Kick-off: water sampling quadcopter

Water authorities and survey firms ask our dealers for a drone that fetches water samples from lakes, harbours and settling ponds. Today two people go out in a boat. We want a quadcopter that one person can carry to the bank, fly, and pack away again.

What it must do:
- Bring back 0.95 litre per flight; payload rating 1 kg.
- Take the sample from up to 8 m below the hovering aircraft, and have it aboard within a minute of filling.
- Hover for 15 minutes with the sample aboard.
- Get free by itself if the sampling gear snags.

Limits:
- Take-off mass up to 11 kg with the sample.
- Ready to fly, with rotors turning, it stays within 1.5 m of width, the width of our customers' pontoons. Standing, it is at most 500 mm high, to fit the van shelf.
- It packs down by hand, without tools. Batteries and the sample container are changed the same way.
- It uses the smart pack that our dealers stock: 52.8 V, 274 Wh, 1.35 kg, 55 x 67 x 215 mm. Peak electrical power is 4 kW.
- Crews draw off the sample through their own hose of 5 mm bore.

Conditions:
- Rain and spray; IP45 for the electronics. Air up to 40 °C.
- Landings at 3 g on a wet, slippery pontoon with a full sample aboard. The sample container must not carry the aircraft.

Business:
- 100 aircraft a year, sold through dealers who repair with hand tools and stock few spares.
- Works cost about 6,000 dollars, including a share of any tooling.

Processes and suppliers are open. Please come back with a layout, the sizing behind it, and a plain list of what is met and what still needs a test.

## Design

**Getting the water up**

I start with the sample, because it sets the shape of everything above it. A pump on the aircraft leaves too little margin: 8 m of lift takes 0.78 bar of the one bar that the atmosphere gives. A pump at the lower end works, but 10 m of 6 mm hose holds 0.28 litre of old water that spoils the next sample. So I lower a vessel on a line and let it fill.

The vessel has no actuator. A silicone disc in its base and another under its lid lift as it sinks and fall shut when it stops. A 375 g stainless ring in the base makes it sink. Body, lid and valve housings are turned acrylic, so the crew sees the sample. A 5 mm stainless tube through the lid takes their hose.

The vessel hangs under the belly, so its height adds to the legs. At 90 mm bore it would be about 88 mm taller than at 140 mm, and the aircraft would stand 556 mm high. I take 140 mm bore and 146 mm outside. Feet to dome is then 468 mm.

**Lift and energy**

The budget is 7.35 kg dry, or 8.3 kg with the sample. My running sum of the assemblies comes nearer 9.3 kg at take-off, so I size for that: 91 N.

Rotors of 524 mm each lift 22.8 N in hover, which takes 151 W of ideal power, 605 W for four. I want 52 N from each at peak, 208 N in all, or 2.3 times the weight. That is 2,084 W ideal, so the 4 kW limit asks for 52 % overall efficiency. Rotors of 381 mm would need 5.5 kW.

At the same efficiency hover takes 1.16 kW; with electronics I allow 1.3 kW. One pack, used to 80 %, gives about 12 minutes even with the lighter aircraft. Two give 20.

Each rotor is driven directly by a 71 mm outrunner. With 65 % rotor efficiency, peak thrust takes 800 W, which at 5,500 rpm is 1.4 N m against the motor's 1.5 peak; so thin a margin needs the thrust stand. Hover then needs about 0.6 N m against 0.7 rated. The motors hang under the arms, which leaves the arm tips free for antenna posts that would otherwise stand in the discs. Two 688 bearings carry each shaft, and thrust pushes the bell up against the lower one.

The front motors are 810 mm apart and the rear ones 660, with 570 mm lengthwise. Discs on the same side clear each other by about 45 mm in plan, and the width over the turning rotors is 1.33 m.

**Arms that fold and still stay stiff**

Plug-off arms would break three phase leads at every outing, in the wet. I fold them instead, and the leads run through the hinge with a coil of slack. The rear arms leave the fuselage 53 mm higher than the front ones, so they fold over them.

Peak thrust puts 52 N x 0.357 m = 18.6 N m on a front hinge. I don't ask the 5 mm pin to hold that. Opened, the arm's root closes against a half shell on the stub, and together they form a 1:6 cone. A hand-turned sleeve on an M28 x 2 thread draws it shut. Stub and root are turned and milled, in 6061 and 7075; the sleeve is glass-filled nylon. What this joint bears, wet and at 40 °C, still has to be worked out and load-tested. The arm is a bought carbon tube, 25 x 22 mm. Where it leaves the root fitting it sees 52 N x 272 mm on 614 mm³, or 23 MPa.

**A fuselage at 100 a year**

One sintered lower fuselage would be simplest, but I estimate 580 dollars, against 420 for a moulded tub with separate sintered frames and leg saddle. The cost aim settles it. The PC-ABS tub has 2 mm walls and 1° of draft and needs no slides; its side holes are drilled in a jig. The angled arm sockets, which no simple mould could release, go into a front and a rear frame of sintered PA12, bonded and screwed to the tub. Covers and housings are sintered and painted too. Beyond the tub, only the dome, blades and feet get moulds. Flat pieces are laser-cut.

An aluminium deck divides the fuselage. Behind the nose cover it lies on an unbroken foam seal, 2 mm thick and squeezed to 1.4 by stops at the screws. Above it is the battery bay, which I leave open to rain and air. Below it are the power board and speed controllers. The controllers sit on a finned sink that closes a separate duct, so a 40 mm fan can blow wet outside air through the fins without letting it into the bay.

**Landing**

At 3 g each skid takes 9.3 kg x 9.81 x 3 / 2 = 137 N. On slippery ground nothing holds the feet together, so each leg bends. At the mouth of its socket the lever is 145 mm and the 20 x 18 mm carbon tube has 270 mm³: 74 MPa. A saddle under the belly joins both legs, so that the thin tub floor doesn't carry their moment.

With the legs unloaded, the docked vessel hangs 44 mm above the ground. With legs 40 mm shorter it would hang at 12 mm, and I estimate that those would give 11.6 mm in such a landing. That leaves 0.4 mm, and the rubber mounts also give, so the vessel would touch and take part of the load, which it must not. Longer legs also bend more, at most with the cube of their free length: 11.6 x (244 / 204)³ = 20 mm. That leaves 24 mm for the mounts and the line, and 32 mm of height is still free.

**Winch, and what breaks first**

The line leaves under the middle of the rotors, so its pull doesn't tip the aircraft. A full sampler weighs about 17 N. On the full drum, at 19.5 mm, that is 0.33 N m against the gear motor's rated 0.56. The worm gear holds the load without power. Ten metres take 113 turns, or 42 s at 160 rpm. A sprung feeler on the line stops the paying out when it goes slack.

For a snag I want two ways out. A hot wire cuts the line on command. If that fails, a nylon link in the cone above the sampler parts at 55 to 65 N. It must survive the full sampler in a 3 g landing, 51 N. That leaves 8 %, too little for a wet, tied nylon loop that may next carry the sampler over people. The link must be stronger, with its band set by pull tests on wet links; this uses up some of the thrust kept for tearing free. Spare thrust on full packs is 208 - 91 = 117 N, which no link may exceed, so the bail must bear that. In 3.42 mm sheet it would yield at 84 N. I take 4.18 mm: at its screw hole, 117 N x 161 mm / 4 on 26.2 mm³ gives 180 MPa. Its aluminium typically yields at 193, but is guaranteed only to about 160, so the bail must go to 5 mm sheet, which sees 125. For flat packs I take 42 V, and thrust that falls with the square of the voltage: 208 x (42 / 52.8)² - 91 = 41 N, too little to part the link. So the flight board must let the sampler down only while the packs can still do that. On the full drum the motor's stall pull is 64 N, inside the present link's band, so the last 150 mm are wound in at half voltage. With line out it pulls harder and may part the link before the cutter fires; either frees the aircraft, if its spare thrust exceeds the link's strength. If not, the winch hauls it down without stalling, so the motor's current limit must keep the pull below that thrust.

The winch hangs on four rubber buffers from an aluminium plate. Four plate screws, two nose screws and one plug free the whole unit for a dealer.

**Leads, assembly and service**

Silicone plugs seal the arm and fan leads where they leave the electronics bays; the winch cable has a sealed socket. Each motor has a plug at the arm tip and another at its controller.

Motors and arms are built on the bench. Frames, saddle and duct are fitted to the tub, then legs, arms, controllers and power board. The loaded deck is screwed down, followed by battery cover and nose cover. Winch and sampler come next, then the packs, and the blades last, after the motor test. A quarter-turn latch with a sprung pin holds both packs. The cone on the line unscrews by hand to change samplers.

**Check against the brief**

- Payload 1 kg: met by calculation, 92 N against 208 N of thrust, which is to be tested. Sample 0.95 litre: the vessel has the room; whether the inlet disc holds it all until landing is to be tested.
- 8 m reach: met, with 10 m of line. Aboard in a minute: met by calculation, about 40 s for 8 m with the motor slowed by its load and by half voltage at the end.
- 15 minutes of hover: 20 calculated; to be tested.
- 52.8 V packs: met, two of them. 4 kW: to be tested on a thrust stand, as it rests on 52 % efficiency.
- 11 kg: met at 8.3 kg by budget and at 9.3 kg by my sum; to be confirmed on the scales.
- 1.5 m width: met, 1.33 m. 500 mm height: met, 468 mm.
- Packing and batteries by hand: met, with hand-turned sleeves, folding blades and the latch. Carrying by one person: 8.35 kg without the sample, by my sum; to be tried, as the model has no handle, and one added if the grip is poor. Sampler by hand: to be tested, as the lock nut in the cone drags.
- Hose of 5 mm bore: it fits, but has only 4.9 mm of tube to hold on to; to be tested, and the tube lengthened if it slips.
- IP45: to be tested, for the electronics bays only. Hinge forks, cooling duct, battery bay and drum bay are open and drain.
- 40 °C: I estimate the sink 25 K above the air in hover; to be tested, with the motors, packs and sealed bays.
- 3 g landing: the leg tubes see 74 MPa if both skids land together, and 147 if one takes it all; they and the saddle must still be checked against their materials' strength. Keeping the vessel off the ground: met by calculation, with 20 mm of give against 44 mm of room if both skids land together; still to be tested, also on one skid. Holding the sampler is not met: the weak link may part at 55 N, too close to the 51 N of the landing, and pull tests must set a stronger one.
- Getting free of a snag: to be tested, including on flat packs, where I count on the cutter alone. The test also sets the least charge for sampling.
- Repair with hand tools: met for the screwed units, not for the bonded frames. Whether the works may repair those is a question to the buyer; the spares list is also open.
- 6,000 dollars: not costed, which must be done before release. The moulded tub, the few moulds, the laser-cut sheet and the bought tubes serve it.

Plugs that are alike can be swapped. Without keys that would go for radar and lamps on the power board, and for a pair each on the flight board and the winch board. With those pairs swapped, the flight board wouldn't start, or the winch would always read "docked", which disables the cutter. So each of the small plugs on the boards has a key of its own, by its series, its number of ways or a blocked way, and fits only its own socket; dealers then stock a few more kinds. The two XT60 plugs of the packs and the four XT30 plugs of the controllers have no keys on the power board; all of them are on the one 52.8 V rail, so a swap among them does no harm. One weak spot remains in the wiring: the four controllers are bought alike, so that one spare serves for all, and their motor plugs are alike too. Swapped, these can throw the aircraft over at take-off, next to its crew. They are marked with their places, and after every repair each motor must be run singly, with the blades off, to see that the right one turns the right way. That doesn't prevent a swap, so each motor lead still needs a keyed collar that fits only at its own controller. All of these plugs go on the first-test list.

The model below still has the 55 N link and the thinner bail, and lacks the keyed collars. I won't release it until pull tests have given it a stronger link, the bail is changed, the collars are fitted, and the winch's current limit and the least charge for sampling are set.

design.py (build123d, millimetres) builds the pieces and their assembly, and ends with product, the parts list, where each made piece names the folder of its shop programs. Part 1 of 5:

FILE: design.py
"""Water-sampling quadcopter: four folding arms with hanging rotors, and a belly winch that lowers a 0.95 litre sampler."""

import math
from functools import cache

from build123d import *


CUT, COMMON = Mode.SUBTRACT, Mode.INTERSECT
UP = (Align.CENTER, Align.CENTER, Align.MIN)
ALONG_X, ALONG_Y, FLIP = Rot(0, 90, 0), Rot(-90, 0, 0), Rot(180, 0, 0)
SIDES = (1, -1)


def both(*points):
    """Each point on the right and on the left."""
    return [(side * x, *rest) for x, *rest in points for side in SIDES]


# ---- Fuselage. Its origin is on the belly, under the middle of the rotors; the nose points to -y.
HOVER = 349  # belly above the floor, with the sampler let down to it
WALL, COVER_WALL = 2, 1.5
HALF_W, BELLY_HALF_W, CHINE_Z, DECK_Z, ROOF_Z, ROOF_R = 60, 42, 24, 108, 177, 14
NOSE_Y, NOSE_HALF_W, NOSE_SEAM_Z, CHIN_Z = -174, 39.5, 65, 17
CHEEK = [(43, -157), (54, -149), (HALF_W, -136)]  # where the nose widens into the sides
TAIL_Y, TAIL_Z, TAIL_R, BELLY_Y = 168, 58, 12, (-152, 72)
COVER_SEAM_Y, BATTERY_COVER_END = -52, 150
SEAM, BOND, LAP, LAP_T = 0.3, 0.1, 8, 1.7  # the laps of the frames bear 0.4 MPa at full thrust, and are screwed as well as bonded
GASKET_T, LEAD_WAYS = 1, [(-61, 84, 13, 4), (-164, 30, 6, 2.5)]  # 1.5 mm foam as squeezed; slots in the deck: y, length, width, radius
FOAM_T, FOAM_GAP = 2, 1.4  # the seals of the deck and of the winch, free and squeezed by 30 %
DRAFT, RIB_DRAFT, SHUT_OFF, RIB_T, BOSS_D, WALL_RIBS = 1, 0.5, 3, 1, 6.6, (-21, 41)  # of the moulded tub
FRONT_SEAM_Y, NOTCH_Y, NOTCH_Z = -121, (68, 150), 57
FRONT_LAP_SCREWS, REAR_LAP_SCREWS = (20, 40), (78, 132)  # x on the belly and z on the sides; y on the sides
FRONT_SPAR_Y, REAR_SPAR_Y, SPAR_T, SHELF_Y = -150, 91, 2.5, -123  # the spars between the arms, and how far the flange of the front one reaches
LEG_BOSS_D, LEG_OPENING_X, SADDLE_T, SADDLE_SCREWS = 29, (23.5, 56.5), 2, both((16, 8), (16, -8))
LEG_BOSS_L, BEAM_W, BEAM_H, BEAM_WALL, BEAM_FLOOR = 38, 34, 18, 2, 4  # outside the tub each boss is oval, longer fore and aft, and runs into the box beam between the legs
BROW = [(32, -151, 164.5, 19, 10), (40, -150.5, 164.5, 20, 13.2), (48, -147.5, 164, 18.5, 14), (55, -145, 162.5, 15, 12), (61, -143, 161, 7.5, 7.5)]  # the camera bulges at the upper corners: x, centre, half length, half height
DOME_Y, DOME_Z, DOME_D, DOME_H, PLINTH_D = -125, 188.5, 40, 20, (69, 46)
DOME_FLANGE_D, DOME_FLANGE_Z, DOME_FLANGE_T, DOME_WALL, PLINTH_LIP_Z = 45, 183.3, 1.5, 1.5, 186.3
LENS_Z, BEZEL_D, BEZEL_T = 164.5, 18, 3.5
PLINTH_BUMP, PLINTH_BUMP_R = (24.5, DOME_Y, 185), 3
STRIP_AT, STRIP_D, STRIP_Z = (53, -148.3), 4, [(66, 104), (112, 150)]  # raised strips on the cheeks, below and above the seam
SCANNER_Z, SCANNER_D, SCANNER_HOLES = 171, 44, both((21, 21), (21, -21))
SPREADER_W, SPREADER_Y, SPREADER_T = 80, (-27, 55), 0.91  # the plate that cools the scanner
PILOT, CLEAR_M3, CLEAR_M4 = 2.3, 3.4, 4.5
DECK_T, DECK_SEAL_W, DECK_BOSS_W, DECK_STOP_D = 1.21, 5, 9, 5.5  # the screws draw the deck down on its seal until it meets the stops
RIM_Y, RIM_Z = COVER_SEAM_Y - GASKET_T, DECK_Z - DECK_T - FOAM_GAP  # behind this step the deck lies over the walls
NOSE_DECK_SCREWS, RAIL_SCREWS, TAIL_DECK_SCREWS = both((53, -117)), both(*[(53.5, y) for y in WALL_RIBS]), [*both((53.5, 72), (53.5, 120), (53.5, 156)), (0, 160)]
DECK_SCREWS = NOSE_DECK_SCREWS + RAIL_SCREWS + TAIL_DECK_SCREWS
RAIL_Y, RAIL_L, RAIL_Z = sum(WALL_RIBS) / 2, 92, DECK_Z - 13
TAB_Z, TAB_W, NOSE_TABS, BATTERY_TABS = 101, 10, (-128, -72), (RAIL_Y, 142)
EAR_T, EAR_PLAY, SCUPPER = 2, 0.15, (8, 3)  # of the battery cover, whose ears lie outside the seal
DUCT_Y, DUCT_W, DUCT_T, SINK_Z, VENT_X, VENT_PITCH, BAFFLE_X = -76, 50, 1.5, 44, 49.5, 6.5, 45  # cooling duct
SINK_L, SINK_W, SINK_T, FIN_H, FIN_T, FIN_PITCH, FINS = 108, 66, 3, 15, 1, 4.2, 12  # 0.8 K/W with the fan: 25 K in hover
SINK_HOLES = both((44, 29.5), (44, -29.5))
FAN_S, FAN_T, FAN_P, FAN_BORE, FAN_Z, FAN_LEAD_Z = 40, 20, 32, 37.4, 3, 13  # 40 mm axial fan
BAY_FAN_S, BAY_FAN_T, BAY_FAN_P, BAY_FAN_BORE = 30, 10, 24, 27.6  # 30 mm axial fan, which carries the heat of the avionics to the deck and the walls
FAN_HOLES, BAY_FAN_SCREWS = both((FAN_P / 2, FAN_P / 2), (FAN_P / 2, -FAN_P / 2)), [(side * BAY_FAN_P / 2, side * BAY_FAN_P / 2) for side in SIDES]
SEAL_T, SEAL_SQUEEZE, LEAD_SEAL_D, LEAD_D, LEAD_PITCH = 4, 0.6, 9, 1.5, 3.6  # soft silicone plugs round the leads
BREATHER_Y, BREATHER_D = -30, 6
WINCH_SOCKET_AT = (-22, 86)  # the socket for the winch, under the tail
ESC_X, ESC_PITCH, ESC_H, ESC_SOCKET_Y = (12, -12, 36, -36), 42, 10, -11
POWER_AT, POWER_SIZE, POWER_HOLES = (0, 10, 52), (92, 96), both((41, 43), (41, -43))
FLIGHT_Y, FLIGHT_SIZE, FLIGHT_HOLES, DAMPER_H, DAMPER_THREAD = -92, (48, 48), both((19.5, 19.5), (19.5, -19.5)), 10, 4.3
MODULE_X, MODULE_Y, MODULE_PITCH, MODULE_H = 38, -98, 36, 12  # radio and satellite receiver
COMPUTER_Y, COMPUTER_PITCH, COMPUTER_H = -139, 52, 20
RADAR_Y, RADOME_Z, RADAR_PITCH, RADAR_H, RADAR_STRAP_Z = 122, 14, 40, 12, 10
RADOME_T, RADOME_GAP = 3.7, 6.2  # the radar looks through the closed floor: half a wave of PC-ABS and half a wave of air at 24 GHz
RADAR_Z = RADOME_Z + RADOME_T + RADOME_GAP
TAIL_CAMERA = (38, TAIL_Y - 0.2, 80)
BATTERY_X, BATTERY_Y, BATTERY_W, BATTERY_H, BATTERY_PLUG_Z, BATTERY_PLUG_PITCH = 29.3, -47, 55, 66.5, 136, 32
BAY_Y, BAY_WINDOWS, GUIDE_L, GUIDE_PLAY = -49, (-2, 50, 102), 30, 0.25  # the front wall of the bay, its windows, and the ribs that centre each pack
PLUG_NOSE, PLUG_PAD, PLUG_BACK, PLUG_SEAL_T = (21, 9), 5, 11, 3  # the pack squeezes the foam round its plug to 2 mm
LATCH_Z, LATCH_T, LATCH_SEAT, LATCH_W, LATCH_REACH, LATCH_TURN, LATCH_RAMP = 82, 7.4, -2.4, 50, 43, 90, (4, 1.5)
INDEX_R, INDEX_D, INDEX_TRAVEL, INDEX_THREAD, PEG_R, PEG_D, PEG_H = 15, 4, 4, 7, 11, 4, 2.5  # its locking pin and its stop
BOARD_T = 1.6

# ---- Arms. Along an arm, x counts from the mouth of its lock sleeve and y points the way that it folds.
FRONT = dict(mouth=(88.5, -157, 27.5), sweep=-22, droop=8.5, reach=345, hinge_roll=-7, motor_roll=5.5, blades_at=-12, folds=1, hand=1)
REAR = dict(mouth=(88, 115.5, 80.5), sweep=35, droop=2.5, reach=296, hinge_roll=-3, motor_roll=-3, blades_at=25, folds=-1, hand=-1)
TUBE_D, TUBE_BORE, TUBE_START, TUBE_SHORT = 25, 22, 35, 8
SHOULDER = [(-2.5, 19.5, 19.5, 0, 0), (-15, 20.5, 21, 0.7, 1), (-28, 23, 22.5, 2.3, 2), (-41, 26, 24, 4.5, 2), (-60, 27, 25, 5, 2)]  # x, half width, half height, shift ahead, shift up
KNUCKLE_W, KNUCKLE_H, KNUCKLE_L, SWING_X, KNUCKLE_DIMPLE = 39, 41, 52, -27.5, (-32, 4)
KNUCKLE_BAND, SHOULDER_BAND = (8, 0.7), (40.4, 2.5)  # raised rims at the mouths: length and height; diameter and length
TONGUE_X, TONGUE_W, TONGUE_Z, SHOULDER_BLEND = (-22, 28), 12, (-23, -20.2), 4  # the guard under each rear sleeve
PIN_X, PIN_Y, PIN_D, PIN_L, EYE_R, FOLD = -12, 7, 5, 28, 5.5, 105
EYE_T, FORK_GAP, FORK_FLARE, BUSH_D, BUSH_L, BUSH_FLANGE = 13, 15.2, (2.5, 0.75), 7, 5, (11, 1)
PIN_GRIP = 0.04  # the coiled pin springs out against its bushes: 1.5 N m of drag, against 0.27 from the weight of a folded arm
STUB_D, STUB_NECK_D, STUB_BORE, STUB_END, STUB_STEP, STUB_SCREWS, STUB_SEAT = 34, 28, 21, -70, -30, (-54, -64), 17.5
STUB_BORE_END, FORK_END, FORK_FLOOR, SHELL_Y, SPOT_D, SPOT_Z, FLAT_END, EAR_R = -24, -20, -10, -1, 9.525, 14, -31, 5
STUB_GROOVE, STUB_SEAL_X = (12.5, -46, -43), -50  # an O-ring outside and a plug inside shut the fuselage off from the hinge
BARREL_D, BARREL_START, LOCK_PITCH, LOCK_THREAD, LOCK_TRAVEL = 28, -5, 2, (19, 34), 15  # M28 x 2
CONE_D, CONE_L, CONE_DRAW = (33.6, 31.6), 12, 2.2  # 1:6; the sleeve can go this much further, which takes up 0.37 of swell and wear
LUG_ANGLE, LUG_R = 70, 6.35  # the part of the cone that is on the root, opposite the half shell
DETENT_X, DETENT_R, DETENT_LIFT, NOTCHES, NOTCH_D, NOTCH_L = 6, 15.9, 0.8, 12, 3.175, 10  # a sprung ball in the root clicks along notches in the sleeve
CLOCK_X, CLOCK_D, CLOCK_L = 40, 2, 4  # two pins set the roll of the tube on its root
ROOT_BORE, ROOT_BOND, WINDOW_D, WINDOW_Y = 19, 38, 11, -4.5
SLEEVE_D, SLEEVE_L, FLUTES, FLUTE_D, FLUTE_DEEP = 38.5, 44, 26, 9.525, 0.5
POD_END, POD_L, POD_TOP, LAMP_SIZE, LAMP_Z, LAMP_T, PANE_SIZE, PANE_T = 39, 66, 20.5, (32, 10), 14, 1, (36, 13), 2
POD_WALL, POD_BOND, POD_COLLAR = 1.3, 7, (27, 3.7)  # it is hollow between its two bonded ends
LAMP_HOLE_X, LAMP_LENS_X, LAMP_LENS_D, LAMP_LENS_H = 17, -10, 12, 1.8
# Arm tips. The origin is on top of the motor, x points outward.
TUBE_Z, WEDGE = 21, 5  # the tube's axis above the motor, and its slope against it
MOUNT_END, MOUNT_FACE, MOUNT_NOSE, MOUNT_W, MOUNT_H, MOUNT_R, WAIST, FOOT_T, FOOT_BACK = -34, -4, 17.5, 32, 28, 13, 18, 4, -2.2
SLIT_W, SLIT_END, CLAMP_SCREW, LOCATOR, MOUNT_LEAD_IN = 3.175, -18.5, (-29, 5.5), (-27, 26), 0.5
TUBE_DRAIN_X, TUBE_DRAIN_D = -19, 4  # the tube drains at its low end, through the slit of the mount and 10 mm under the motor's socket
MOTOR_HOLES = [(13, 0), (0, 13), (-13, 0), (0, -13)]
WIRE_X, WIRE_HOLE = 24, 9
TIP_W, TIP_TOP, TIP_END, TIP_WALL, NOTCH = 36, 15.8, -35, 1.6, (-26, 18)
TIP_SEAM_X, TIP_SEAM_W, TIP_SEAM_DEEP = -31.5, 0.8, 0.4  # the line that sets off the collar at the tube's end
POST_X, POST_D, POST_TOP = 24, (21, 17.5), 87
MAST_X, MAST_D, MAST_SEAM, MAST_TOP = 14.5, (41, 36.5, 34), 45, 89
CABLE_LANES = [(0, 1.5), (-1.3, -0.75), (1.3, -0.75), (0, -3), (2.6, 1.6)]  # three phases, antenna and lamp
LEAD_SIZES, RING_SPREAD = (2.4, 2.4, 2.4, 1.8, 1.4), 2.5
SLACK_X, SLACK_R, SLACK_PITCH, SLACK_TURNS = 18, 6.5, 36, 1.5  # the leads lie coiled in the root: 23 mm of slack, of which folding takes 14
MOTOR_PLUG, MOTOR_PLUG_Z, MOTOR_PLUG_X = (12, 5.2), 2, (-18, -4, 5)  # MR30
# Motors and propellers, on the same origin
MOTOR_D, SKIRT_Z, RING_Z, BELL_Z = 71, -9.5, (-10, -23), -29.5
BASE_T, SKIRT_BORE, PAD_D, PAD_Z, NECK_D = 1.5, 68.6, 31.4, -7, 22.4
STATOR_D, STATOR_BORE, STATOR_Z, TEETH, POLES, RING_BORE = 62, 20, (-12.5, -20.5), 24, 28, 68.4
SHAFT_D, BEARING_D, BEARING_W, BEARING_Z = 8, 16, 5, (-9, -22)  # 688 bearings
SHAFT_WASHER = (10, 4.1, 1)  # hard, as it bridges the bearing's bore from the screw's head to the face of the inner ring
BELL_FLOOR, BELL_HOLE, BELL_HOLE_R, BELL_HOLE_ANGLES, PILOT_D = -24.5, 16, 22, (42, 90, 138, 222, 270, 318), 11
PIVOT_R, PIVOT_D, ROOT_R, ROOT_T, WASHER_T, WAVE_T, CLAMP_T, CLAMP_W, CLAMP_BOSS_D, BLADE_FOLD = 19, 8, 12, 6.4, 0.5, 0.6, 2.6, 18, 13, 103
BLADE_Z = BELL_Z - WASHER_T - ROOT_T / 2
CLAMP_Z = BELL_Z - WASHER_T - ROOT_T - WAVE_T
# Blade sections: radius, leading edge ahead, its height, chord, pitch angle, thickness, land at the edges.
# Their middles rise from the plane of the root, so that the spin relieves the thrust: 45 MPa at the eye at full speed, 19 in hover.
BLADE_NECK = [(33, ROOT_R, 0, 2 * ROOT_R, 0, ROOT_T + 0.02, ROOT_T), (41, 13, 1, 29, 8, 5.4, 2.6), (50, 14.5, 2.1, 39, 14, 4.6, 1.2), (60, 16, 3.8, 51, 16.5, 4.2, 0.9)]
BLADE_SPAN = [BLADE_NECK[-1], (105, 15.5, 6.9, 47, 15.5, 3.6, 0.9), (150, 14, 7.5, 42, 14, 3, 0.9), (195, 12, 8, 35, 12, 2.4, 0.9), (240, 9, 8.4, 27, 10, 1.9, 0.9)]
BLADE_TIP = [BLADE_SPAN[-1], (248, 6, 7.6, 24, 10, 1.8, 0.9), (255, -1, 4.6, 17, 10, 1.6, 0.9), (262, -13, -0.5, 5, 10, 1.2, 0.9)]

# ---- Legs. Along a leg, z counts from the axis of its skid.
SKID_X, SKID_Z, LEG_LEAN = 230.8, -247.65, 36.5  # the docked vessel hangs 44 above the ground, and the legs give up to 20 in a landing at 3 g
SKID_D, SKID_L, FOOT_D = 16, 300, 24
LEG_D, LEG_ENDS, LEG_BOLT_Z, TEE_TOP, COLLAR_Z, COLLAR_D = 20, (22, 296), 251, 48, (238, 268), 28
BOLT_POCKET, BOLT_SEAT, BOLT_SHIELD = (13, 9), 13, (1.2, 14.5)  # the oblong pocket round each end of the bolt, and the rim round that: its width and its top
SOCKET_Z, SOCKET_SEAT, SOCKET_SPIGOT_D, SOCKET_SCREW_Y, BOSS_FLOOR = (244, 322), 302, 22, 6, 4
TEE_PIN_Z, TEE_PIN_L = 38, 22  # it sets the skid parallel to the leg bolt

# ---- Payload cradle and winch, on the fuselage's origin
PLATE_Z, PLATE_T, PLATE_W, PLATE_Y, PLATE_POST_D = -20, 1.9, 86, (-188, 52), 8.4
PLATE_POSTS, BRACKET_FEET, BRACKET_EYE = both((38.5, -127), (38.5, 46)), both((38.5, -183)), (23.5, -177, 31)
GUARD = [(33, -146), (39.5, PLATE_POSTS[0][1] - 2)]
NECK_Y, BUFFER_X, BUFFER_Z, BUFFER_D, BUFFER_H, PAD_T = -26, 52, -58, 15, 15, 4.5
WINCH_NECK_D, WINCH_NECK_TOP, ELBOW_D, ELBOW_TOP = 20, -32, 13, -21
GLAND_Y, GLAND_Z, NECK_WAY = -14, -28.5, (-1.8, 6.8)  # the way for the cores: x, diameter
HANGER_Y, HANGER_SCREW_X = 13, 22
CASE_W, CASE_Y, CASE_Z, CASE_WALL, LID_T = 67, (-151, 19), (-90, -38), 1.8, 3
CASE_SCREWS = both((27.5, -145), (27.5, 13))
EAVE_Y, EAVE_X, EAVE_T, LIP_T, LIP_H, LIP_PLAY, RIM_LEAD_IN = (-141, 9), 28, 1.8, 1.5, 3.5, 0.15, 0.7  # the lid reaches over the long walls of the case, and holds them against the gasket
FLOOR_SCREWS = [(7.2, -93), (7.2, -48)]  # they hold the floor of the case against the gasket
OUTLET_D, OUTLET_Z, SPOUT_AT, SPOUT_D, SPOUT_L, SPOUT_BORE, SPOUT_SLOT = 27, -107.5, (-26, -24), 6, 9, 3, 0.8
EYE_BORE, EYE_D, EYE_L, EYE_FLANGE, GUIDE_RING = 8, 12, 6, (15, 1.5), (25, 20, 3)  # the line touches only polished ceramic, at any angle
DRUM_Y, DRUM_Z, GEARBOX_X, BULKHEAD_T, DRUM_X = -118, -64.6, 1.6, 3, 6.6
DRY_Y, DRY_WALL, LIP_SEAL, DRAINS = (-138.6, -16), 2, (18, 12, 3), [(15, -143), (15, -100), (-22, 8), (20, -20)]  # the dry bay of the motor and the board
DRUM_D, DRUM_CORE, DRUM_W, DRUM_FLANGE, DRUM_HUB, COIL_D, GUARD_GAP, GUARD_T = 43, 18, 10.4, 1.2, (-3.6, 12.4), 38.2, 0.4, 1.4  # so narrow that the line comes on within 2 degrees of square
LINE_D, LEADER_D, LINE_L = 0.8, 1.3, 10000  # the leader takes the chafe on the last half metre
LINE_X = DRUM_X + DRUM_W / 2
GEARBOX_HOLES = both((15, -13), (15, 35))  # 48 x 30 pattern of the gear motor: along it and across it
BRACKET_X, BRACKET_T, BRACKET_PITCH = DRUM_X + DRUM_HUB[1] + 0.5, 6.1, 18
BRACKET_SEAT_D, BRACKET_SEAT_L, BRACKET_BORE, BRACKET_LEAD_IN = 13.02, 5.1, 11, 0.4  # for a 686 bearing and its retaining compound
SHEAVE_R, SHEAVE_W, SHEAVE_Z, SHEAVE_YAW, CUTTER_Y, CUTTER_H, CUTTER_HOLES = 6.75, 4, -55.5, 30, -26, 11, [(5.5, 0), (12.5, 0)]
FEELER_Y, FEELER_Z, FEELER_X, FEELER_L, FEELER_T, FEELER_TAIL, FEELER_RANGE = -42, -45, (17.3, 20.3), 22, 3.2, 5.2, [-6, 30]  # it rides on the line, and drops when that is slack
SPRING_ARM, SPRING_D, SPRING_WIRE, SPRING_COILS, SPRING_FREE, SPRING_FITTED = 8, 4.5, 0.3, 8, 16, 7  # 0.4 N at the bar: it drops when the line pulls less than 1 N
MAGNET_X, MAGNET_DROP = 4.2, 2.5
WINCH_BOARD_AT, WINCH_BOARD_SIZE, WINCH_BOARD_HOLES, WINCH_BOARD_T = (-15, -54, -42.3), (30, 46), [(11.5, 10.5), (-11.5, -19.5)], 1.2
DOCK_AT = (21, 0)

# ---- Sampler. Its origin is under the middle of its base.
VESSEL_D, VESSEL_BORE, VESSEL_Z, BASE_D, FLOOR_Z, LID_D, LID_SEAT, LID_TOP = 146, 140, (4, 76.5), 156, 9.5, 150, 78, 86
FLOOR_STEP_Z, FLOOR_BOSS_D = 5, 106  # the floor is raised over the ballast
LID_SEAL_T = 2  # soft foam, squeezed by a quarter in the last quarter turn: 3 N m
LID_THREAD, LID_PITCH, LID_THREAD_Z, LID_CEILING = 140, 2, (68, 75), 83  # M140 x 2
BALLAST_D, BALLAST_BORE, BALLAST_T = 100, 24, 6.35  # 375 g under a light lid and bail: it rights itself at every level of filling, and sinks from 0.67 litres on
DISC_D, DISC_T, DISC_BORE, PORT_D, INLET_LIFT, VENT_LIFT = 24, 2, 26, 20, 8, 5  # both valves open under 9 mm of water together; the discs fold out through the ports for cleaning
STEM_D, STEM_NECK, STEM_BUTTON, STEM_L, STEM_GUIDE = 4, 3, (5.5, 1.5), 26.5, 4.4
CAGE_D, CAGE_Z, CAGE_PORT_D, CAGE_PORT_Z = 30, (8.5, 28), 11, 15
FUNNEL_D, FUNNEL_Z, FUNNEL_BORE, FUNNEL_FLOOR = 37, (44, 84), 31, 64
FUNNEL_SEAT_Z, AIR_HOLE_D, AIR_HOLE_Z = FUNNEL_Z[1] - VENT_LIFT - DISC_T, 6, 68.5  # the water rises to the top of the air holes: 0.95 litres
LID_VENT_D, LID_VENTS = 3.5, [(Rot(0, 0, 60 * k) * Pos((DISC_D + FUNNEL_BORE) / 4, 0, 0)).position for k in range(6)]  # air passes the lifted disc here
BAIL_W, BAIL_B, BAIL_T, BAIL_R, BAIL_TOP, BAIL_PIVOT_Z = 165.5, 14, 4.18, 4.2, 101.5, 82  # it yields at 125 N, above any break link that the spare thrust of 117 N can part
MAGNETS = both((10.2, 11.3), (10.2, -11.3))  # two of them are near the dock switch, however the sampler has turned
CONE_FOOT = [(19.5, 98), (19.5, 101), (17, 104), (12.5, 105)]
CONE = [CONE_FOOT[-1], (9.5, 110), (5.5, 118), (3, 125), (2.4, 135), (2, 145.5)]
CONE_NUT_Z = 106.5  # the cone is a knob that unscrews by hand, so that one sampler can be changed for another
LINK_D, LINK_STOP, LINK_Z = 0.35, (3.6, 3), 118
DOCKED = 133.6  # line that the winch takes in until the cone seats
DIP_AT, DIP_D, DIP_LEGS, DIP_R, DIP_ANGLE, STRAINER_SIZE, STRAINER_AT = (11, -45, 31), 5, (20, 16, 13), 12, 35, (21, 14, 28), (17, -45, 11)
DIP_TOP_X = DIP_AT[0] + 2 * DIP_R * (1 - math.cos(math.radians(DIP_ANGLE))) + DIP_LEGS[1] * math.sin(math.radians(DIP_ANGLE))

# ---- Sections of the turned pieces: radius, and height along the axis
STUB_OUTSIDE = [(STUB_NECK_D / 2 - 0.6, STUB_END), (STUB_NECK_D / 2, STUB_END + 0.6), (STUB_NECK_D / 2, STUB_STEP), (STUB_D / 2 - 0.5, STUB_STEP), (STUB_D / 2, STUB_STEP + 0.5), (STUB_D / 2, -2.4), (CONE_D[1] / 2, CONE_L)]
STUB_SHELL = [(BARREL_D / 2, CONE_L), (BARREL_D / 2, PIN_X + EYE_R + 0.5)]
ROOT_OUTSIDE = [(10.4, TUBE_START + ROOT_BOND), (10.92, TUBE_START + ROOT_BOND - 1), (10.92, TUBE_START), (12.6, TUBE_START), (BARREL_D / 2, TUBE_START - 1.4), (BARREL_D / 2, CONE_L), (CONE_D[1] / 2, CONE_L), (CONE_D[0] / 2, 0)]
ROOT_GROOVE = (12.5, LOCK_THREAD[0] - 3, LOCK_THREAD[0])
ROOT_BARREL_R, ROOT_HEEL_R = BARREL_D / 2 - 0.02, BARREL_D / 2 - 0.15
SLEEVE_OUTSIDE = [(14.5, SLEEVE_L), (17, SLEEVE_L - 3.5), (18.2, SLEEVE_L - 10), (SLEEVE_D / 2, SLEEVE_L - 11), (SLEEVE_D / 2, 2), (18.2, 0)]
SLEEVE_STEP, SLEEVE_GROOVE = CONE_L + CONE_DRAW, (18.6, 3.5, 5)  # the groove crosses the flutes near the mouth
SLEEVE_MOUTH = [(CONE_D[0] / 2, 0), (CONE_D[1] / 2, CONE_L), (CONE_D[1] / 2, SLEEVE_STEP), (14.6, SLEEVE_STEP), (14.2, SLEEVE_STEP + 0.6), (14.2, LOCK_THREAD[0] + 3)]
SLEEVE_RELIEF, SLEEVE_BORE = (14.3, LOCK_THREAD[1], LOCK_THREAD[1] + 4), 25.8
NOTCH_R = DETENT_R + DETENT_LIFT - NOTCH_D / 2
BASE_OUTSIDE = [(STATOR_BORE / 2 - 0.4, BEARING_Z[1]), (STATOR_BORE / 2 - 0.02, BEARING_Z[1] + 0.4), (STATOR_BORE / 2 - 0.02, STATOR_Z[0]), (NECK_D / 2, STATOR_Z[0]), (NECK_D / 2, SKIRT_Z), (MOTOR_D / 2, SKIRT_Z), (MOTOR_D / 2, -0.8), (MOTOR_D / 2 - 0.8, 0)]
BASE_INSIDE = [(BEARING_D / 2 + 0.3, BEARING_Z[1]), (BEARING_D / 2 + 0.01, BEARING_Z[1] + 0.3), (BEARING_D / 2 + 0.01, BEARING_Z[0] + BEARING_W), (6.5, BEARING_Z[0] + BEARING_W), (6.5, 0)]
BELL_OUTSIDE = [(5.1, BEARING_Z[1]), (5.1, BELL_FLOOR), (33, BELL_FLOOR), (33, -21.5), (RING_BORE / 2 - 0.02, -21.5), (RING_BORE / 2 - 0.02, RING_Z[1]), (MOTOR_D / 2, RING_Z[1]), (MOTOR_D / 2, -26), (32.5, BELL_Z)]
BELL_INSIDE = [(PILOT_D / 2, BELL_Z), (PILOT_D / 2, BELL_Z + 2.5), (SHAFT_D / 2 + 0.3, BELL_Z + 2.5), (SHAFT_D / 2 - 0.015, BELL_Z + 2.8), (SHAFT_D / 2 - 0.015, BEARING_Z[1])]
STACK_TOP = BEARING_Z[0] + BEARING_W
SHAFT_TOP = STACK_TOP - 0.4  # short of the upper inner ring, so that the washer clamps the stack
SHAFT_OUTSIDE = [(SHAFT_D / 2 - 0.4, SHAFT_TOP), (SHAFT_D / 2, SHAFT_TOP - 0.4), (SHAFT_D / 2, BELL_Z + 2.5), (5, BELL_Z + 2.5), (5, BELL_Z + 1.3)]
SPACER, SHAFT_SPACER = [(outside, inside, BEARING_Z[0] - BEARING_Z[1] - BEARING_W) for outside, inside in ((15.8, 13), (10.2, 8.1))]
SOCKET_OUTSIDE = [(11, SOCKET_Z[0]), (11.5, SOCKET_Z[0] + 0.5), (11.5, COLLAR_Z[1]), (13, COLLAR_Z[1]), (13, SOCKET_SEAT - 4), (14, SOCKET_SEAT - 3), (14, SOCKET_SEAT), (SOCKET_SPIGOT_D / 2, SOCKET_SEAT), (SOCKET_SPIGOT_D / 2, SOCKET_Z[1] - 0.6), (SOCKET_SPIGOT_D / 2 - 0.6, SOCKET_Z[1])]
SOCKET_INSIDE = [(10.5, SOCKET_Z[0]), (LEG_D / 2 + 0.05, SOCKET_Z[0] + 0.5), (LEG_D / 2 + 0.05, LEG_ENDS[1]), (8, LEG_ENDS[1]), (8, SOCKET_Z[1] - 12)]
SOCKET_RELIEF = (11.5, COLLAR_Z[1] + 3, LEG_ENDS[1] - 8)  # the leg bears on each side of it
BEZEL_OUTSIDE = [(7.5, BEZEL_T), (BEZEL_D / 2, BEZEL_T - 1.5), (BEZEL_D / 2, 0)]
DRUM_OUTSIDE = [(2.7, DRUM_HUB[1] + 5.5), (3.003, DRUM_HUB[1] + 5.2), (3.003, DRUM_HUB[1] + 0.5), (4, DRUM_HUB[1] + 0.5), (4, DRUM_HUB[1]), (6, DRUM_HUB[1]), (6, DRUM_W), (DRUM_D / 2, DRUM_W), (DRUM_D / 2, 0)]
DRUM_BACK = [(LIP_SEAL[1] / 2 - 0.5, DRUM_HUB[0]), (LIP_SEAL[1] / 2, DRUM_HUB[0] + 0.6), (LIP_SEAL[1] / 2, 0)]  # the lip seal runs on this hub
DRUM_BORE, LINE_HOLE = 8.03, (10.5, 0)
SHEAVE_D, SHEAVE_GROOVE, SHEAVE_BORE = 16, 2, 3.1
VESSEL_MOUTH = [(LID_THREAD / 2 + 0.5, VESSEL_Z[1]), (LID_THREAD / 2 + 0.3, VESSEL_Z[1] - 0.3), (LID_THREAD / 2 + 0.3, LID_THREAD_Z[1])]
VESSEL_RELIEF = (LID_THREAD / 2 + 0.3, LID_THREAD_Z[0] - 4, LID_THREAD_Z[0] - 1)
FLOOR_OUTSIDE = [(FLOOR_BOSS_D / 2 - 0.6, FLOOR_Z), (FLOOR_BOSS_D / 2, FLOOR_Z - 0.6), (FLOOR_BOSS_D / 2, FLOOR_STEP_Z), (VESSEL_BORE / 2 - 0.35, FLOOR_STEP_Z), (VESSEL_BORE / 2 - 0.05, FLOOR_STEP_Z - 0.3),
                 (VESSEL_BORE / 2 - 0.05, VESSEL_Z[0]), (BASE_D / 2 - 0.8, VESSEL_Z[0]), (BASE_D / 2, VESSEL_Z[0] - 0.8), (BASE_D / 2, 0.8), (BASE_D / 2 - 0.8, 0)]
FLOOR_RECESS = [(BALLAST_D / 2 + 0.3, 0), (BALLAST_D / 2 + 0.3, BALLAST_T + 0.1), (PORT_D / 2, BALLAST_T + 0.1)]
FLOOR_SEAT = [(CAGE_D / 2 + 0.05, FLOOR_Z), (CAGE_D / 2 + 0.05, CAGE_Z[0]), (PORT_D / 2, CAGE_Z[0])]
LID_OUTSIDE = [(LID_THREAD / 2 - 1.3, LID_THREAD_Z[0]), (LID_THREAD / 2, LID_THREAD_Z[0] + 1.3), (LID_THREAD / 2, LID_SEAT), (LID_D / 2, LID_SEAT), (LID_D / 2, LID_TOP - 1), (LID_D / 2 - 1, LID_TOP)]
LID_GROOVE = (68.4, LID_THREAD_Z[1], LID_SEAT)
LID_INSIDE = [(66, LID_THREAD_Z[0]), (66, LID_CEILING), (FUNNEL_D / 2 + 0.05, LID_CEILING), (FUNNEL_D / 2 + 0.05, FUNNEL_Z[1]), (PORT_D / 2, FUNNEL_Z[1]), (PORT_D / 2, LID_TOP)]
CAGE_CEILING = CAGE_Z[0] + DISC_T + INLET_LIFT
FUNNEL_BOWL = [(6.5, FUNNEL_Z[0]), (FUNNEL_D / 2, 72), 39]  # an arc: its ends and its radius
FUNNEL_INSIDE = [(FUNNEL_BORE / 2, FUNNEL_Z[1]), (FUNNEL_BORE / 2, FUNNEL_SEAT_Z), (PORT_D / 2, FUNNEL_SEAT_Z), (PORT_D / 2, FUNNEL_FLOOR), (STEM_GUIDE / 2, FUNNEL_FLOOR), (STEM_GUIDE / 2, FUNNEL_Z[0])]
STEM_OUTSIDE = [(STEM_BUTTON[0] / 2 - 0.8, -STEM_BUTTON[1]), (STEM_BUTTON[0] / 2, -0.5), (STEM_BUTTON[0] / 2, 0), (STEM_D / 2, 0), (STEM_D / 2, STEM_L)]


# ---- Frames, on the fuselage's origin except for TUBE_AT_TIP, DETENT and CLOCK_PINS, which are on an arm's
def side_x(z):
    """The half width of the fuselage between its chine and its deck."""
    return HALF_W - (DECK_Z - z) * math.tan(math.radians(DRAFT))


def on_sides(y, z):
    return [Pos(side * side_x(z), y, z) * Rot(0, side * (90 + DRAFT), 0) for side in SIDES]


class Arm:
    """The frames of one arm. side is 1 on the right and -1 on the left."""

    def __init__(self, name, sizes, side):
        x, y, z = sizes["mouth"]
        heading = sizes["sweep"] if side > 0 else 180 - sizes["sweep"]
        axis = Pos(side * x, y, z) * Rot(0, 0, heading) * Rot(0, sizes["droop"], 0)
        self.name, self.side, self.front, self.reach = name, side, sizes is FRONT, sizes["reach"]
        self.folds, self.hand = sizes["folds"] * side, sizes["hand"] * side
        self.socket = axis * Rot(side * sizes["hinge_roll"], 0, 0)
        self.hinge = self.socket if self.folds > 0 else self.socket * FLIP
        self.tube = axis * Rot(side * sizes["motor_roll"], 0, 0)
        self.tip = self.tube * Pos(self.reach, 0, 0) * Rot(0, -WEDGE, 0) * Pos(0, 0, -TUBE_Z)
        self.blades_at = side * (sizes["blades_at"] - sizes["sweep"])
        self.rotor = self.tip * Rot(0, 0, self.blades_at)
        self.pivots = [self.rotor * Rot(0, 0, turn) * Pos(PIVOT_R, 0, 0) for turn in (0, 180)]
        self.pod = self.tube * Pos(self.reach - POD_END - POD_L / 2, 0, 0)


ARMS = [Arm("front right", FRONT, 1), Arm("front left", FRONT, -1), Arm("rear right", REAR, 1), Arm("rear left", REAR, -1)]
TUBE_AT_TIP = Pos(0, 0, TUBE_Z) * Rot(0, WEDGE, 0)
LEGS = [Rot(0, 0, turn) * Pos(SKID_X, 0, SKID_Z) * Rot(0, -LEG_LEAN, 0) for turn in (0, 180)]
HANGERS = [Pos(0, NECK_Y, 0) * Rot(0, 0, turn) * Pos(0, BUFFER_X, 0) for turn in (0, 180)]
BUFFERS = [hanger * Pos(side * BUFFER_X, 0, BUFFER_Z) for hanger in HANGERS for side in SIDES]
DRUM = Pos(DRUM_X, DRUM_Y, DRUM_Z) * ALONG_X
GEARBOX = Pos(GEARBOX_X, DRUM_Y, DRUM_Z) * ALONG_X
SHEAVE = Rot(0, 0, SHEAVE_YAW) * Pos(0, -SHEAVE_R, SHEAVE_Z) * ALONG_X
FEELER = Pos(0, FEELER_Y, FEELER_Z)
WINCH_LEADS = Pos(GEARBOX_X, DRY_Y[1] - 7.5, -57.5) * ALONG_X
GLAND = Pos(0, GLAND_Y, GLAND_Z) * ALONG_Y
WINCH_BOARD = Pos(WINCH_BOARD_AT) * Rot(0, 180, 0)
SAMPLER = Pos(0, 0, -HOVER)
TABS = [Pos(side * HALF_W, y, TAB_Z) * Rot(0, side * 90, 0) for y in NOSE_TABS + BATTERY_TABS for side in SIDES]
FRONT_LAP_Y = FRONT_SEAM_Y + LAP / 2
FRAME_SCREWS = [*[Pos(side * FRONT_LAP_SCREWS[0], FRONT_LAP_Y, 0) * FLIP for side in SIDES], *on_sides(FRONT_LAP_Y + FRONT_LAP_SCREWS[1] * math.tan(math.radians(SHUT_OFF)), FRONT_LAP_SCREWS[1]),
                *[place for y in REAR_LAP_SCREWS for place in on_sides(y, NOTCH_Z - LAP / 2)]]
CAMERAS = [Pos(side * BROW[-1][0], *BROW[-1][1:3]) * Rot(0, side * 90, 0) for side in SIDES] + [Pos(at) * ALONG_Y for at in both(TAIL_CAMERA)]
LENS = Pos(0, NOSE_Y, LENS_Z) * Rot(90, 0, 0)
LATCH = Pos(0, TAIL_Y, LATCH_Z) * ALONG_Y
INDEX = LATCH * Pos(0, -INDEX_R, 0)
TAIL_SLOPE = math.atan2(TAIL_Z, TAIL_Y + 6 - BELLY_Y[1])
WINCH_SOCKET = Pos(*WINCH_SOCKET_AT, (WINCH_SOCKET_AT[1] - BELLY_Y[1]) * math.tan(TAIL_SLOPE)) * Rot(180 + math.degrees(TAIL_SLOPE), 0, 0)
FAN_LEADS = Pos(0, DUCT_Y + DUCT_W / 2 - DUCT_T / 2, FAN_LEAD_Z) * ALONG_Y
DETENT, CLOCK_PINS = Pos(DETENT_X, DETENT_R, 0) * ALONG_Y, [Pos(CLOCK_X, 0, 0) * Rot(side * 90, 0, 0) for side in SIDES]
BRACKET_EYES = [Pos(at) * Rot(90, 0, 0) for at in both(BRACKET_EYE)]


# ---- Features that many pieces use. Each works on the part that is being built.
def rounds(places, d, z0, z1, mode=Mode.ADD):
    """A post, or a hole, from z0 to z1 at each place."""
    with Locations(*places), Locations((0, 0, min(z0, z1))):
        Cylinder(d / 2, abs(z1 - z0), align=UP, mode=mode)


def blocks(places, x, y, z, mode=Mode.ADD):
    """A block between the given limits at each place."""
    with Locations(*places), Locations((sum(x) / 2, sum(y) / 2, sum(z) / 2)):
        Box(abs(x[1] - x[0]), abs(y[1] - y[0]), abs(z[1] - z[0]), mode=mode)


def drafted(places, d, tip, root, mode=Mode.ADD):
    """A moulded post, or the hole that a pin leaves: d across at its tip, and wider toward its root."""
    wide = d + 2 * abs(tip - root) * math.tan(math.radians(DRAFT))
    with Locations(*places), Locations((0, 0, min(tip, root))):
        Cone(*[across / 2 for across in ((d, wide) if tip < root else (wide, d))], abs(tip - root), align=UP, mode=mode)


def strut(a, b, d):
    """A round bar from a to b."""
    rounds([Plane(a, z_dir=Vector(b) - Vector(a))], d, 0, (Vector(b) - Vector(a)).length)


def turned(section, axis=Axis.Z, mode=Mode.ADD):
    """A section of (radius, height) points, revolved."""
    with BuildSketch(Plane.XZ) as sketch:
        Polygon(*(section if axis == Axis.Z else [(h, r) for r, h in section]), align=None)
    revolve(sketch.sketch, axis, mode=mode)


def groove(r, z0, z1, to, axis=Axis.Z):
    turned([(r, z0), (to, z0), (to, z1), (r, z1)], axis, CUT)


def half_outline(points, radii):
    """A symmetric outline from its right half, with a radius at each corner."""
    with BuildSketch() as outline:
        Polygon(*points, *[(-x, y) for x, y in reversed(points)], align=None)
        for (x, y), r in zip(points, radii):
            if r:
                fillet([v for v in outline.vertices() if math.dist((abs(v.X), v.Y), (x, y)) < 1e-6], r)
    return outline.sketch

def sheet(outline, thickness):
    """A piece that is cut from flat stock."""
    with BuildPart() as piece:
        extrude(outline, amount=thickness, dir=(0, 0, 1))
    return piece.part


def around(width):
    return -width / 2, width / 2


HERE = [Location()]


# ---- Fuselage
@cache
def hull_plan(inset):
    right = [(NOSE_HALF_W, NOSE_Y + 2.5), *CHEEK, (HALF_W, TAIL_Y)]
    left = [(-x, y) for x, y in reversed(right)]
    with BuildSketch() as plan:
        with BuildLine():
            Polyline(*right, *left)
            ThreePointArc(left[-1], (0, NOSE_Y), right[0])
        make_face()
        for corner, r in zip(right, (4, 6, 10, 10, TAIL_R)):
            fillet([v for v in plan.vertices() if math.dist((abs(v.X), v.Y), corner) < 1e-6], r)
        if inset:
            offset(amount=-inset)
    return plan.sketch


@cache
def hull_section(inset):
    with BuildSketch() as section:
        add(half_outline([(BELLY_HALF_W, 0), (side_x(CHINE_Z), CHINE_Z), (HALF_W, DECK_Z), (HALF_W, ROOF_Z)], (8, 20, 0, ROOF_R)))
        if inset:
            offset(amount=-inset)
    return section.sketch


@cache
def hull(inset=0):
    """The fuselage as one solid; with an inset, the room inside it."""
    with BuildPart() as body:
        extrude(hull_plan(inset), amount=ROOF_Z, dir=(0, 0, 1))
        extrude(Plane.XZ * hull_section(inset), amount=200, both=True, mode=COMMON)
        with BuildSketch(Plane.YZ) as side:
            Polygon((BELLY_Y[0], 0), (BELLY_Y[1], 0), (TAIL_Y + 6, TAIL_Z), (TAIL_Y + 6, ROOF_Z + 6), (NOSE_Y + 18, ROOF_Z + 6), (NOSE_Y - 4, ROOF_Z - 3), (NOSE_Y - 4, CHIN_Z + 3), align=None)
            fillet(side.vertices().group_by(Axis.Y)[0], 25)
            if inset:
                offset(amount=-inset)
        extrude(amount=100, both=True, mode=COMMON)
    return body.part


def shoulder(side):
    """The fairing round a front stub, along its arm."""
    with BuildPart() as fairing:
        for x, half_w, half_h, ahead, up in SHOULDER:
            with BuildSketch(Plane((x, -side * ahead, up), x_dir=(0, 0, -1), z_dir=(1, 0, 0))):
                Ellipse(half_h, half_w)
        loft()
    return fairing.part


def knuckle(side):
    """The housing round a rear stub, along its arm."""
    with BuildPart() as housing:
        with BuildSketch(Plane.YZ.offset(SHOULDER[0][0])):
            RectangleRounded(KNUCKLE_W, KNUCKLE_H, 14)
        extrude(amount=-KNUCKLE_L)
        with BuildSketch(Plane.YZ.offset(SHOULDER[0][0])):
            RectangleRounded(KNUCKLE_W + 2 * KNUCKLE_BAND[1], KNUCKLE_H + 2 * KNUCKLE_BAND[1], 14 + KNUCKLE_BAND[1])
        extrude(amount=-KNUCKLE_BAND[0])
        chamfer(housing.faces().sort_by(Axis.X)[-1].edges(), 1)
        with BuildSketch(Plane.XY.offset(TONGUE_Z[0])), Locations((sum(TONGUE_X) / 2, 0)):
            SlotOverall(TONGUE_X[1] - TONGUE_X[0], TONGUE_W)
        extrude(amount=TONGUE_Z[1] - TONGUE_Z[0])
        rounds([Pos(KNUCKLE_DIMPLE[0], -side * KNUCKLE_W / 2, KNUCKLE_DIMPLE[1]) * ALONG_Y], 4.5, -1, 1, CUT)
    return housing.part


def cheek_strip(low, high):
    with BuildPart(mode=Mode.PRIVATE) as strip:
        rounds(both(STRIP_AT), STRIP_D, low, high)
        fillet(strip.edges().filter_by(GeomType.CIRCLE), 1.5)
    return strip.part


def beyond_seam(shift):
    """All that lies ahead of the seam between the front frame and the tub, with the seam shifted back."""
    with BuildPart() as front:
        blocks([Pos(0, FRONT_SEAM_Y + shift, 0) * Rot(-SHUT_OFF, 0, 0)], around(300), (-100, 0), (-50, 150))
    return front.part


def rear_notch(grow):
    """Where the rear frame takes the place of the tub: its upper sides, and its tail."""
    front, back, low = NOTCH_Y[0] - grow, NOTCH_Y[1] - grow, NOTCH_Z - grow
    lean = math.tan(math.radians(SHUT_OFF))
    with BuildPart() as room:
        with BuildSketch(Plane.YZ) as outline:
            Polygon((front, low), (back, low), (back + low * lean, 0), (TAIL_Y + 50, 0), (TAIL_Y + 50, DECK_Z), (front - (DECK_Z - low) * lean, DECK_Z), align=None)
            fillet(outline.vertices().sort_by_distance((front, low, 0))[0], 6 + grow)
        extrude(amount=2 * HALF_W, both=True)
    return room.part


def leg_openings(inset):
    with BuildPart() as openings:
        with BuildSketch(Plane.XY.offset(-1)):
            with Locations(*both((sum(LEG_OPENING_X) / 2, 0))):
                RectangleRounded(LEG_OPENING_X[1] - LEG_OPENING_X[0] - 2 * inset, LEG_BOSS_D + 2 - 2 * inset, 3)
        extrude(amount=CHINE_Z + 2, taper=SHUT_OFF)
    return openings.part


def radar_bay(inset, floor):
    with BuildPart() as bay:
        with BuildSketch(Plane.XY.offset(RADOME_Z + floor)):
            with Locations((0, RADAR_Y)):
                RectangleRounded(54 - 2 * inset, 38 - 2 * inset, 6 - inset)
        extrude(amount=30 + inset, taper=-DRAFT)
    return bay.part


def above_rim():
    """All that lies over the walls of the lower fuselage, which step down for the deck and its seal."""
    with BuildPart() as room:
        blocks(HERE, around(300), around(500), (DECK_Z, ROOF_Z))
        blocks(HERE, around(300), (RIM_Y, 250), (RIM_Z, DECK_Z))
    return room.part


def on_floor(holes, x=0, y=0):
    return [(x + dx, y + dy) for dx, dy in holes]


SINK_POSTS, FAN_POSTS, POWER_POSTS = on_floor(SINK_HOLES, y=DUCT_Y), on_floor(FAN_HOLES, y=DUCT_Y), on_floor(POWER_HOLES, *POWER_AT[:2])
RADAR_POSTS = both((RADAR_PITCH / 2, RADAR_Y))


def tub_ribs():
    """Ribs under the rails of the deck, and posts for the power board."""
    with BuildPart() as ribs:
        with BuildSketch(Plane.XY.offset(RAIL_Z)):
            with Locations(*both(*[(HALF_W, y) for y in WALL_RIBS])):
                Rectangle(12, RIB_T)
        extrude(amount=-RAIL_Z, taper=-RIB_DRAFT)
        drafted(POWER_POSTS, BOSS_D, POWER_AT[2], 0)
        add(hull(WALL / 2), mode=COMMON)
    return ribs.part


def tub_room():
    with BuildPart() as room:
        add(hull(WALL))
        add(radar_bay(WALL, RADOME_T))
    return room.part


def air_ways():
    """The grille under the fan, and the vents in the chines.."""
    with BuildSketch() as grille:
        with Locations((0, DUCT_Y)):
            with GridLocations(0, 4.6, 1, 8):
                Rectangle(FAN_BORE, 3.3)
            Circle(FAN_BORE / 2 - 0.2, mode=COMMON)
            Rectangle(2, FAN_BORE, mode=CUT)
    extrude(grille.sketch, amount=WALL, mode=CUT)
    with BuildSketch() as vents:
        with Locations(*both(*[(VENT_X, DUCT_Y + VENT_PITCH * k) for k in range(-3, 4)])):
            RectangleRounded(12, 4.6, 1.2)
    extrude(vents.sketch, amount=CHINE_Z + 2, taper=DRAFT, mode=CUT)


def moulded_tub():
    """The middle of the lower fuselage: a moulding that is open above and at both ends."""
    posts = PLATE_POSTS[2:]
    with BuildPart() as tub:
        add(hull())
        add(radar_bay(0, 0))
        drafted(posts, PLATE_POST_D, PLATE_Z, WALL)
        drafted(FAN_POSTS, BOSS_D - 1, -11, 1)
        rounds(TABS[2:6], 7, -1, 0)
        add(tub_room(), mode=CUT)
        add(tub_ribs())
        drafted(RADAR_POSTS, BOSS_D - 0.6, RADAR_Z + RADAR_STRAP_Z, RADOME_Z + 1)
        add([above_rim(), beyond_seam(0), rear_notch(0), leg_openings(0)], mode=CUT)
        air_ways()
        # the opening for the breather, and holes for screws and inserts
        rounds([(0, BREATHER_Y)], BREATHER_D, 0, WALL, CUT)
        rounds(POWER_POSTS, PILOT, POWER_AT[2] - 10, POWER_AT[2], CUT)
        drafted(POWER_POSTS, BOSS_D - 3, POWER_AT[2] - 12, 0, CUT)
        drafted(FAN_POSTS, PILOT - 0.2, -9.6, WALL, CUT)
        drafted(RADAR_POSTS, PILOT - 0.4, RADOME_Z + RADOME_T, RADAR_Z + RADAR_STRAP_Z, CUT)
        rounds(posts, 4, PLATE_Z, PLATE_Z + 8, CUT)
        drafted(posts, PLATE_POST_D - 2 * WALL, PLATE_Z + 10, 2 * WALL, CUT)
        rounds(SADDLE_SCREWS, CLEAR_M3, 0, WALL, CUT)
        rounds(FRAME_SCREWS[:2], CLEAR_M3, -WALL, 0, CUT)
    return tub.part


TUB_HOLES = [(TABS[2:6] + FRAME_SCREWS[2:], CLEAR_M3), ([WINCH_SOCKET], 10.3)]  # these lie across the draw, and are drilled


def make_tub():
    with BuildPart() as tub:
        add(moulded_tub())
        for places, d in TUB_HOLES:
            rounds(places, d, -2 * WALL, 0, CUT)
    return tub.part


def make_cooling_duct():
    """Two walls across the tub, and a floor that steps up from the fan to the tips of the fins, so that all the air passes between them.."""
    fan_top, tips, step = FAN_Z + FAN_T, SINK_Z - FIN_H - 1, FAN_S / 2 + 1
    with BuildPart() as duct:
        with BuildSketch(Plane.XZ.offset(-DUCT_Y)):
            add(half_outline([(step + DUCT_T, fan_top - DUCT_T), (step + DUCT_T, tips - DUCT_T), (BAFFLE_X, tips - DUCT_T), (BAFFLE_X, tips), (step, tips), (step, fan_top)], [0] * 6))
        extrude(amount=DUCT_W / 2, both=True)
        blocks([(0, DUCT_Y)], around(FAN_S + 0.6), around(FAN_S + 0.6), (0, SINK_Z), CUT)
        blocks([(0, DUCT_Y + side * DUCT_W / 2) for side in SIDES], around(2 * HALF_W), around(DUCT_T), (0, SINK_Z - GASKET_T))
        rounds(SINK_POSTS, BOSS_D, 0, SINK_Z)
        blocks([(x, DUCT_Y + math.copysign(DUCT_W / 2 + 1, y)) for x, y in SINK_HOLES], around(4), around(2), (0, SINK_Z - 2))
        add(hull(WALL + BOND), mode=COMMON)
        blocks([(0, DUCT_Y)], around(FAN_S), around(DUCT_W), (WALL, FAN_Z))  # the fan's screws clamp this seat to the tub
        rounds([FAN_LEADS], LEAD_SEAL_D + 4, 0, SEAL_T)
        rounds([(0, DUCT_Y)], FAN_BORE, WALL, FAN_Z, CUT)
        rounds(FAN_POSTS, CLEAR_M3, WALL, FAN_Z, CUT)
        rounds([FAN_LEADS], LEAD_SEAL_D, 0, SEAL_T, CUT)
        rounds(SINK_POSTS, PILOT, SINK_Z - 9.5, SINK_Z, CUT)
    return duct.part


def stub_sockets(arms):
    """The tubes that take the necks of two arm stubs."""
    sockets = [arm.socket for arm in arms]
    rounds([socket * ALONG_X for socket in sockets], STUB_NECK_D + 6.5, STUB_END, STUB_STEP)
    rounds([socket * ALONG_X for socket in sockets], STUB_D + 4.5, STUB_STEP - 4, STUB_STEP + 12)
    blocks(sockets, (STUB_END, STUB_SCREWS[0] + 6), around(11), (0, STUB_SEAT + 1))


def stub_seats(arms):
    neck, body, mouth = STUB_NECK_D / 2 + 0.1, STUB_D / 2 + 0.2, SHOULDER[0][0]
    screws = [arm.socket * Pos(x, 0, 0) for arm in arms for x in STUB_SCREWS]
    with BuildPart(mode=Mode.PRIVATE) as seat:  # both steps have a lead-in
        turned([(0, STUB_END - 1), (neck, STUB_END - 1), (neck, STUB_STEP - 2), (neck + 0.8, STUB_STEP), (body, STUB_STEP), (body, mouth - 0.6), (body + 0.6, mouth), (body + 0.6, 0), (0, 0)], Axis.X)
    add([arm.socket * seat.part for arm in arms], mode=CUT)
    blocks([arm.hinge for arm in arms], (SWING_X, 1), (0, 40), around(BARREL_D + 2), CUT)  # room for the arm to swing
    rounds(screws, CLEAR_M4, 0, STUB_SEAT, CUT)
    rounds(screws, 8, STUB_SEAT, STUB_SEAT + 10, CUT)


def deck_bosses(screws):
    """Each reaches out from the nearest wall, with a seat for the seal all round its screw and a stop that stands up through the seal.."""
    with BuildSketch(Plane.XY.offset(RAIL_Z)) as seats:
        for x, y in screws:
            SlotCenterPoint((math.copysign(HALF_W, x), y) if x else (0, TAIL_Y), (x, y), DECK_BOSS_W)
    extrude(seats.sketch, amount=RIM_Z - RAIL_Z)
    rounds(screws, DECK_STOP_D, RIM_Z, DECK_Z - DECK_T)


def ear_bosses(tabs):
    """Round the blind holes of the inserts that hold the battery cover."""
    rounds(tabs, 8, -9.5, 0)


def frame_holes(deck_screws, lap_screws):
    rounds(deck_screws, PILOT, DECK_Z - 11, DECK_Z, CUT)
    rounds(lap_screws, PILOT, -10.3, 0, CUT)


def make_deck_rail():
    """It is bonded to the wall of the tub, on top of two ribs, and takes the screws of the deck and of the battery cover.."""
    screws, tab = RAIL_SCREWS[::2], TABS[4:5]
    with BuildPart() as rail:
        blocks([(HALF_W, RAIL_Y)], (-WALL - BOND - LAP_T, 0), around(RAIL_L), (RAIL_Z, RIM_Z))
        deck_bosses(screws)
        ear_bosses(tab)
        add(hull(WALL + BOND), mode=COMMON)
        rounds(screws, PILOT, DECK_Z - 11, DECK_Z, CUT)
        rounds(tab, 4, -8, 0, CUT)
    return rail.part


def chin_guard():
    """It keeps spray off the air inlet."""
    with BuildPart() as guard:
        with BuildSketch(Plane.XY.offset(PLATE_Z + 0.5)):
            add(half_outline(GUARD, (7, 0)))
            add(half_outline([(GUARD[0][0] - WALL, GUARD[0][1] + WALL), (GUARD[1][0] - WALL, GUARD[1][1])], (5, 0)), mode=CUT)
        extrude(amount=1 - PLATE_Z)
    return guard.part


def make_front_frame():
    """The chin with both shoulders. Its lap is bonded and screwed into the tub."""
    arms, posts, across = ARMS[:2], PLATE_POSTS[:2], around(2 * HALF_W)
    with BuildPart() as frame:
        add(hull())
        for arm in arms:
            add(arm.socket * shoulder(arm.side))
            fillet(frame.edges(Select.NEW), SHOULDER_BLEND)
        rounds([arm.socket * Pos(SHOULDER[0][0], 0, 0) * ALONG_X for arm in arms], SHOULDER_BAND[0], -SHOULDER_BAND[1], 0)
        add(cheek_strip(*STRIP_Z[0]))
        add(beyond_seam(-SEAM), mode=COMMON)
        add(hull(WALL), mode=CUT)
        with BuildPart():  # lap, spar and bosses
            add(hull(WALL / 2))
            add(beyond_seam(LAP), mode=COMMON)
            add([hull(WALL + LAP_T), beyond_seam(-4)], mode=CUT)
            blocks(HERE, around(200), around(400), (DECK_Z - 13, ROOF_Z), CUT)
            blocks(HERE, across, (FRONT_SPAR_Y, FRONT_SPAR_Y + SPAR_T), (0, 56))
            rounds([Pos(0, 0, 28) * ALONG_Y], 26, FRONT_SPAR_Y, FRONT_SPAR_Y + SPAR_T, CUT)
            blocks(HERE, across, (FRONT_SPAR_Y, SHELF_Y), (56 - SPAR_T, 56))
            blocks([arm.socket for arm in arms], (STUB_END, STUB_STEP), around(SPAR_T), (-45, 0))
            stub_sockets(arms)
            blocks([(x + math.copysign(2, x), y) for x, y in NOSE_DECK_SCREWS], around(11), around(7), (RAIL_Z, DECK_Z - DECK_T))
            rounds(FRAME_SCREWS[:4], BOSS_D, -11.5, 0)
            rounds(BRACKET_EYES, 7, -15, 0)
            add(hull(WALL + BOND) + (hull(WALL / 2) & beyond_seam(-SEAM)), mode=COMMON)
        blocks(HERE, around(200), around(400), (DECK_Z, ROOF_Z), CUT)
        blocks(HERE, around(200), (NOSE_Y - 1, CHEEK[0][1] - 4), (NOSE_SEAM_Z, DECK_Z), CUT)  # the nose cover comes down here
        rounds(posts, PLATE_POST_D, PLATE_Z, WALL)
        rounds(TABS[:2], 7, -1, 0)
        add(chin_guard())
        blocks([(0, FRONT_SEAM_Y)], around(10), around(2), (0, 1.6), CUT)  # room for the scar of the tub's gate
        stub_seats(arms)
        frame_holes(NOSE_DECK_SCREWS, FRAME_SCREWS[:4])
        rounds(TABS[:2], CLEAR_M3, -3, 0, CUT)
        rounds(BRACKET_EYES, PILOT, -14, 0, CUT)
        rounds(posts, 4, PLATE_Z, PLATE_Z + 8, CUT)
    return frame.part
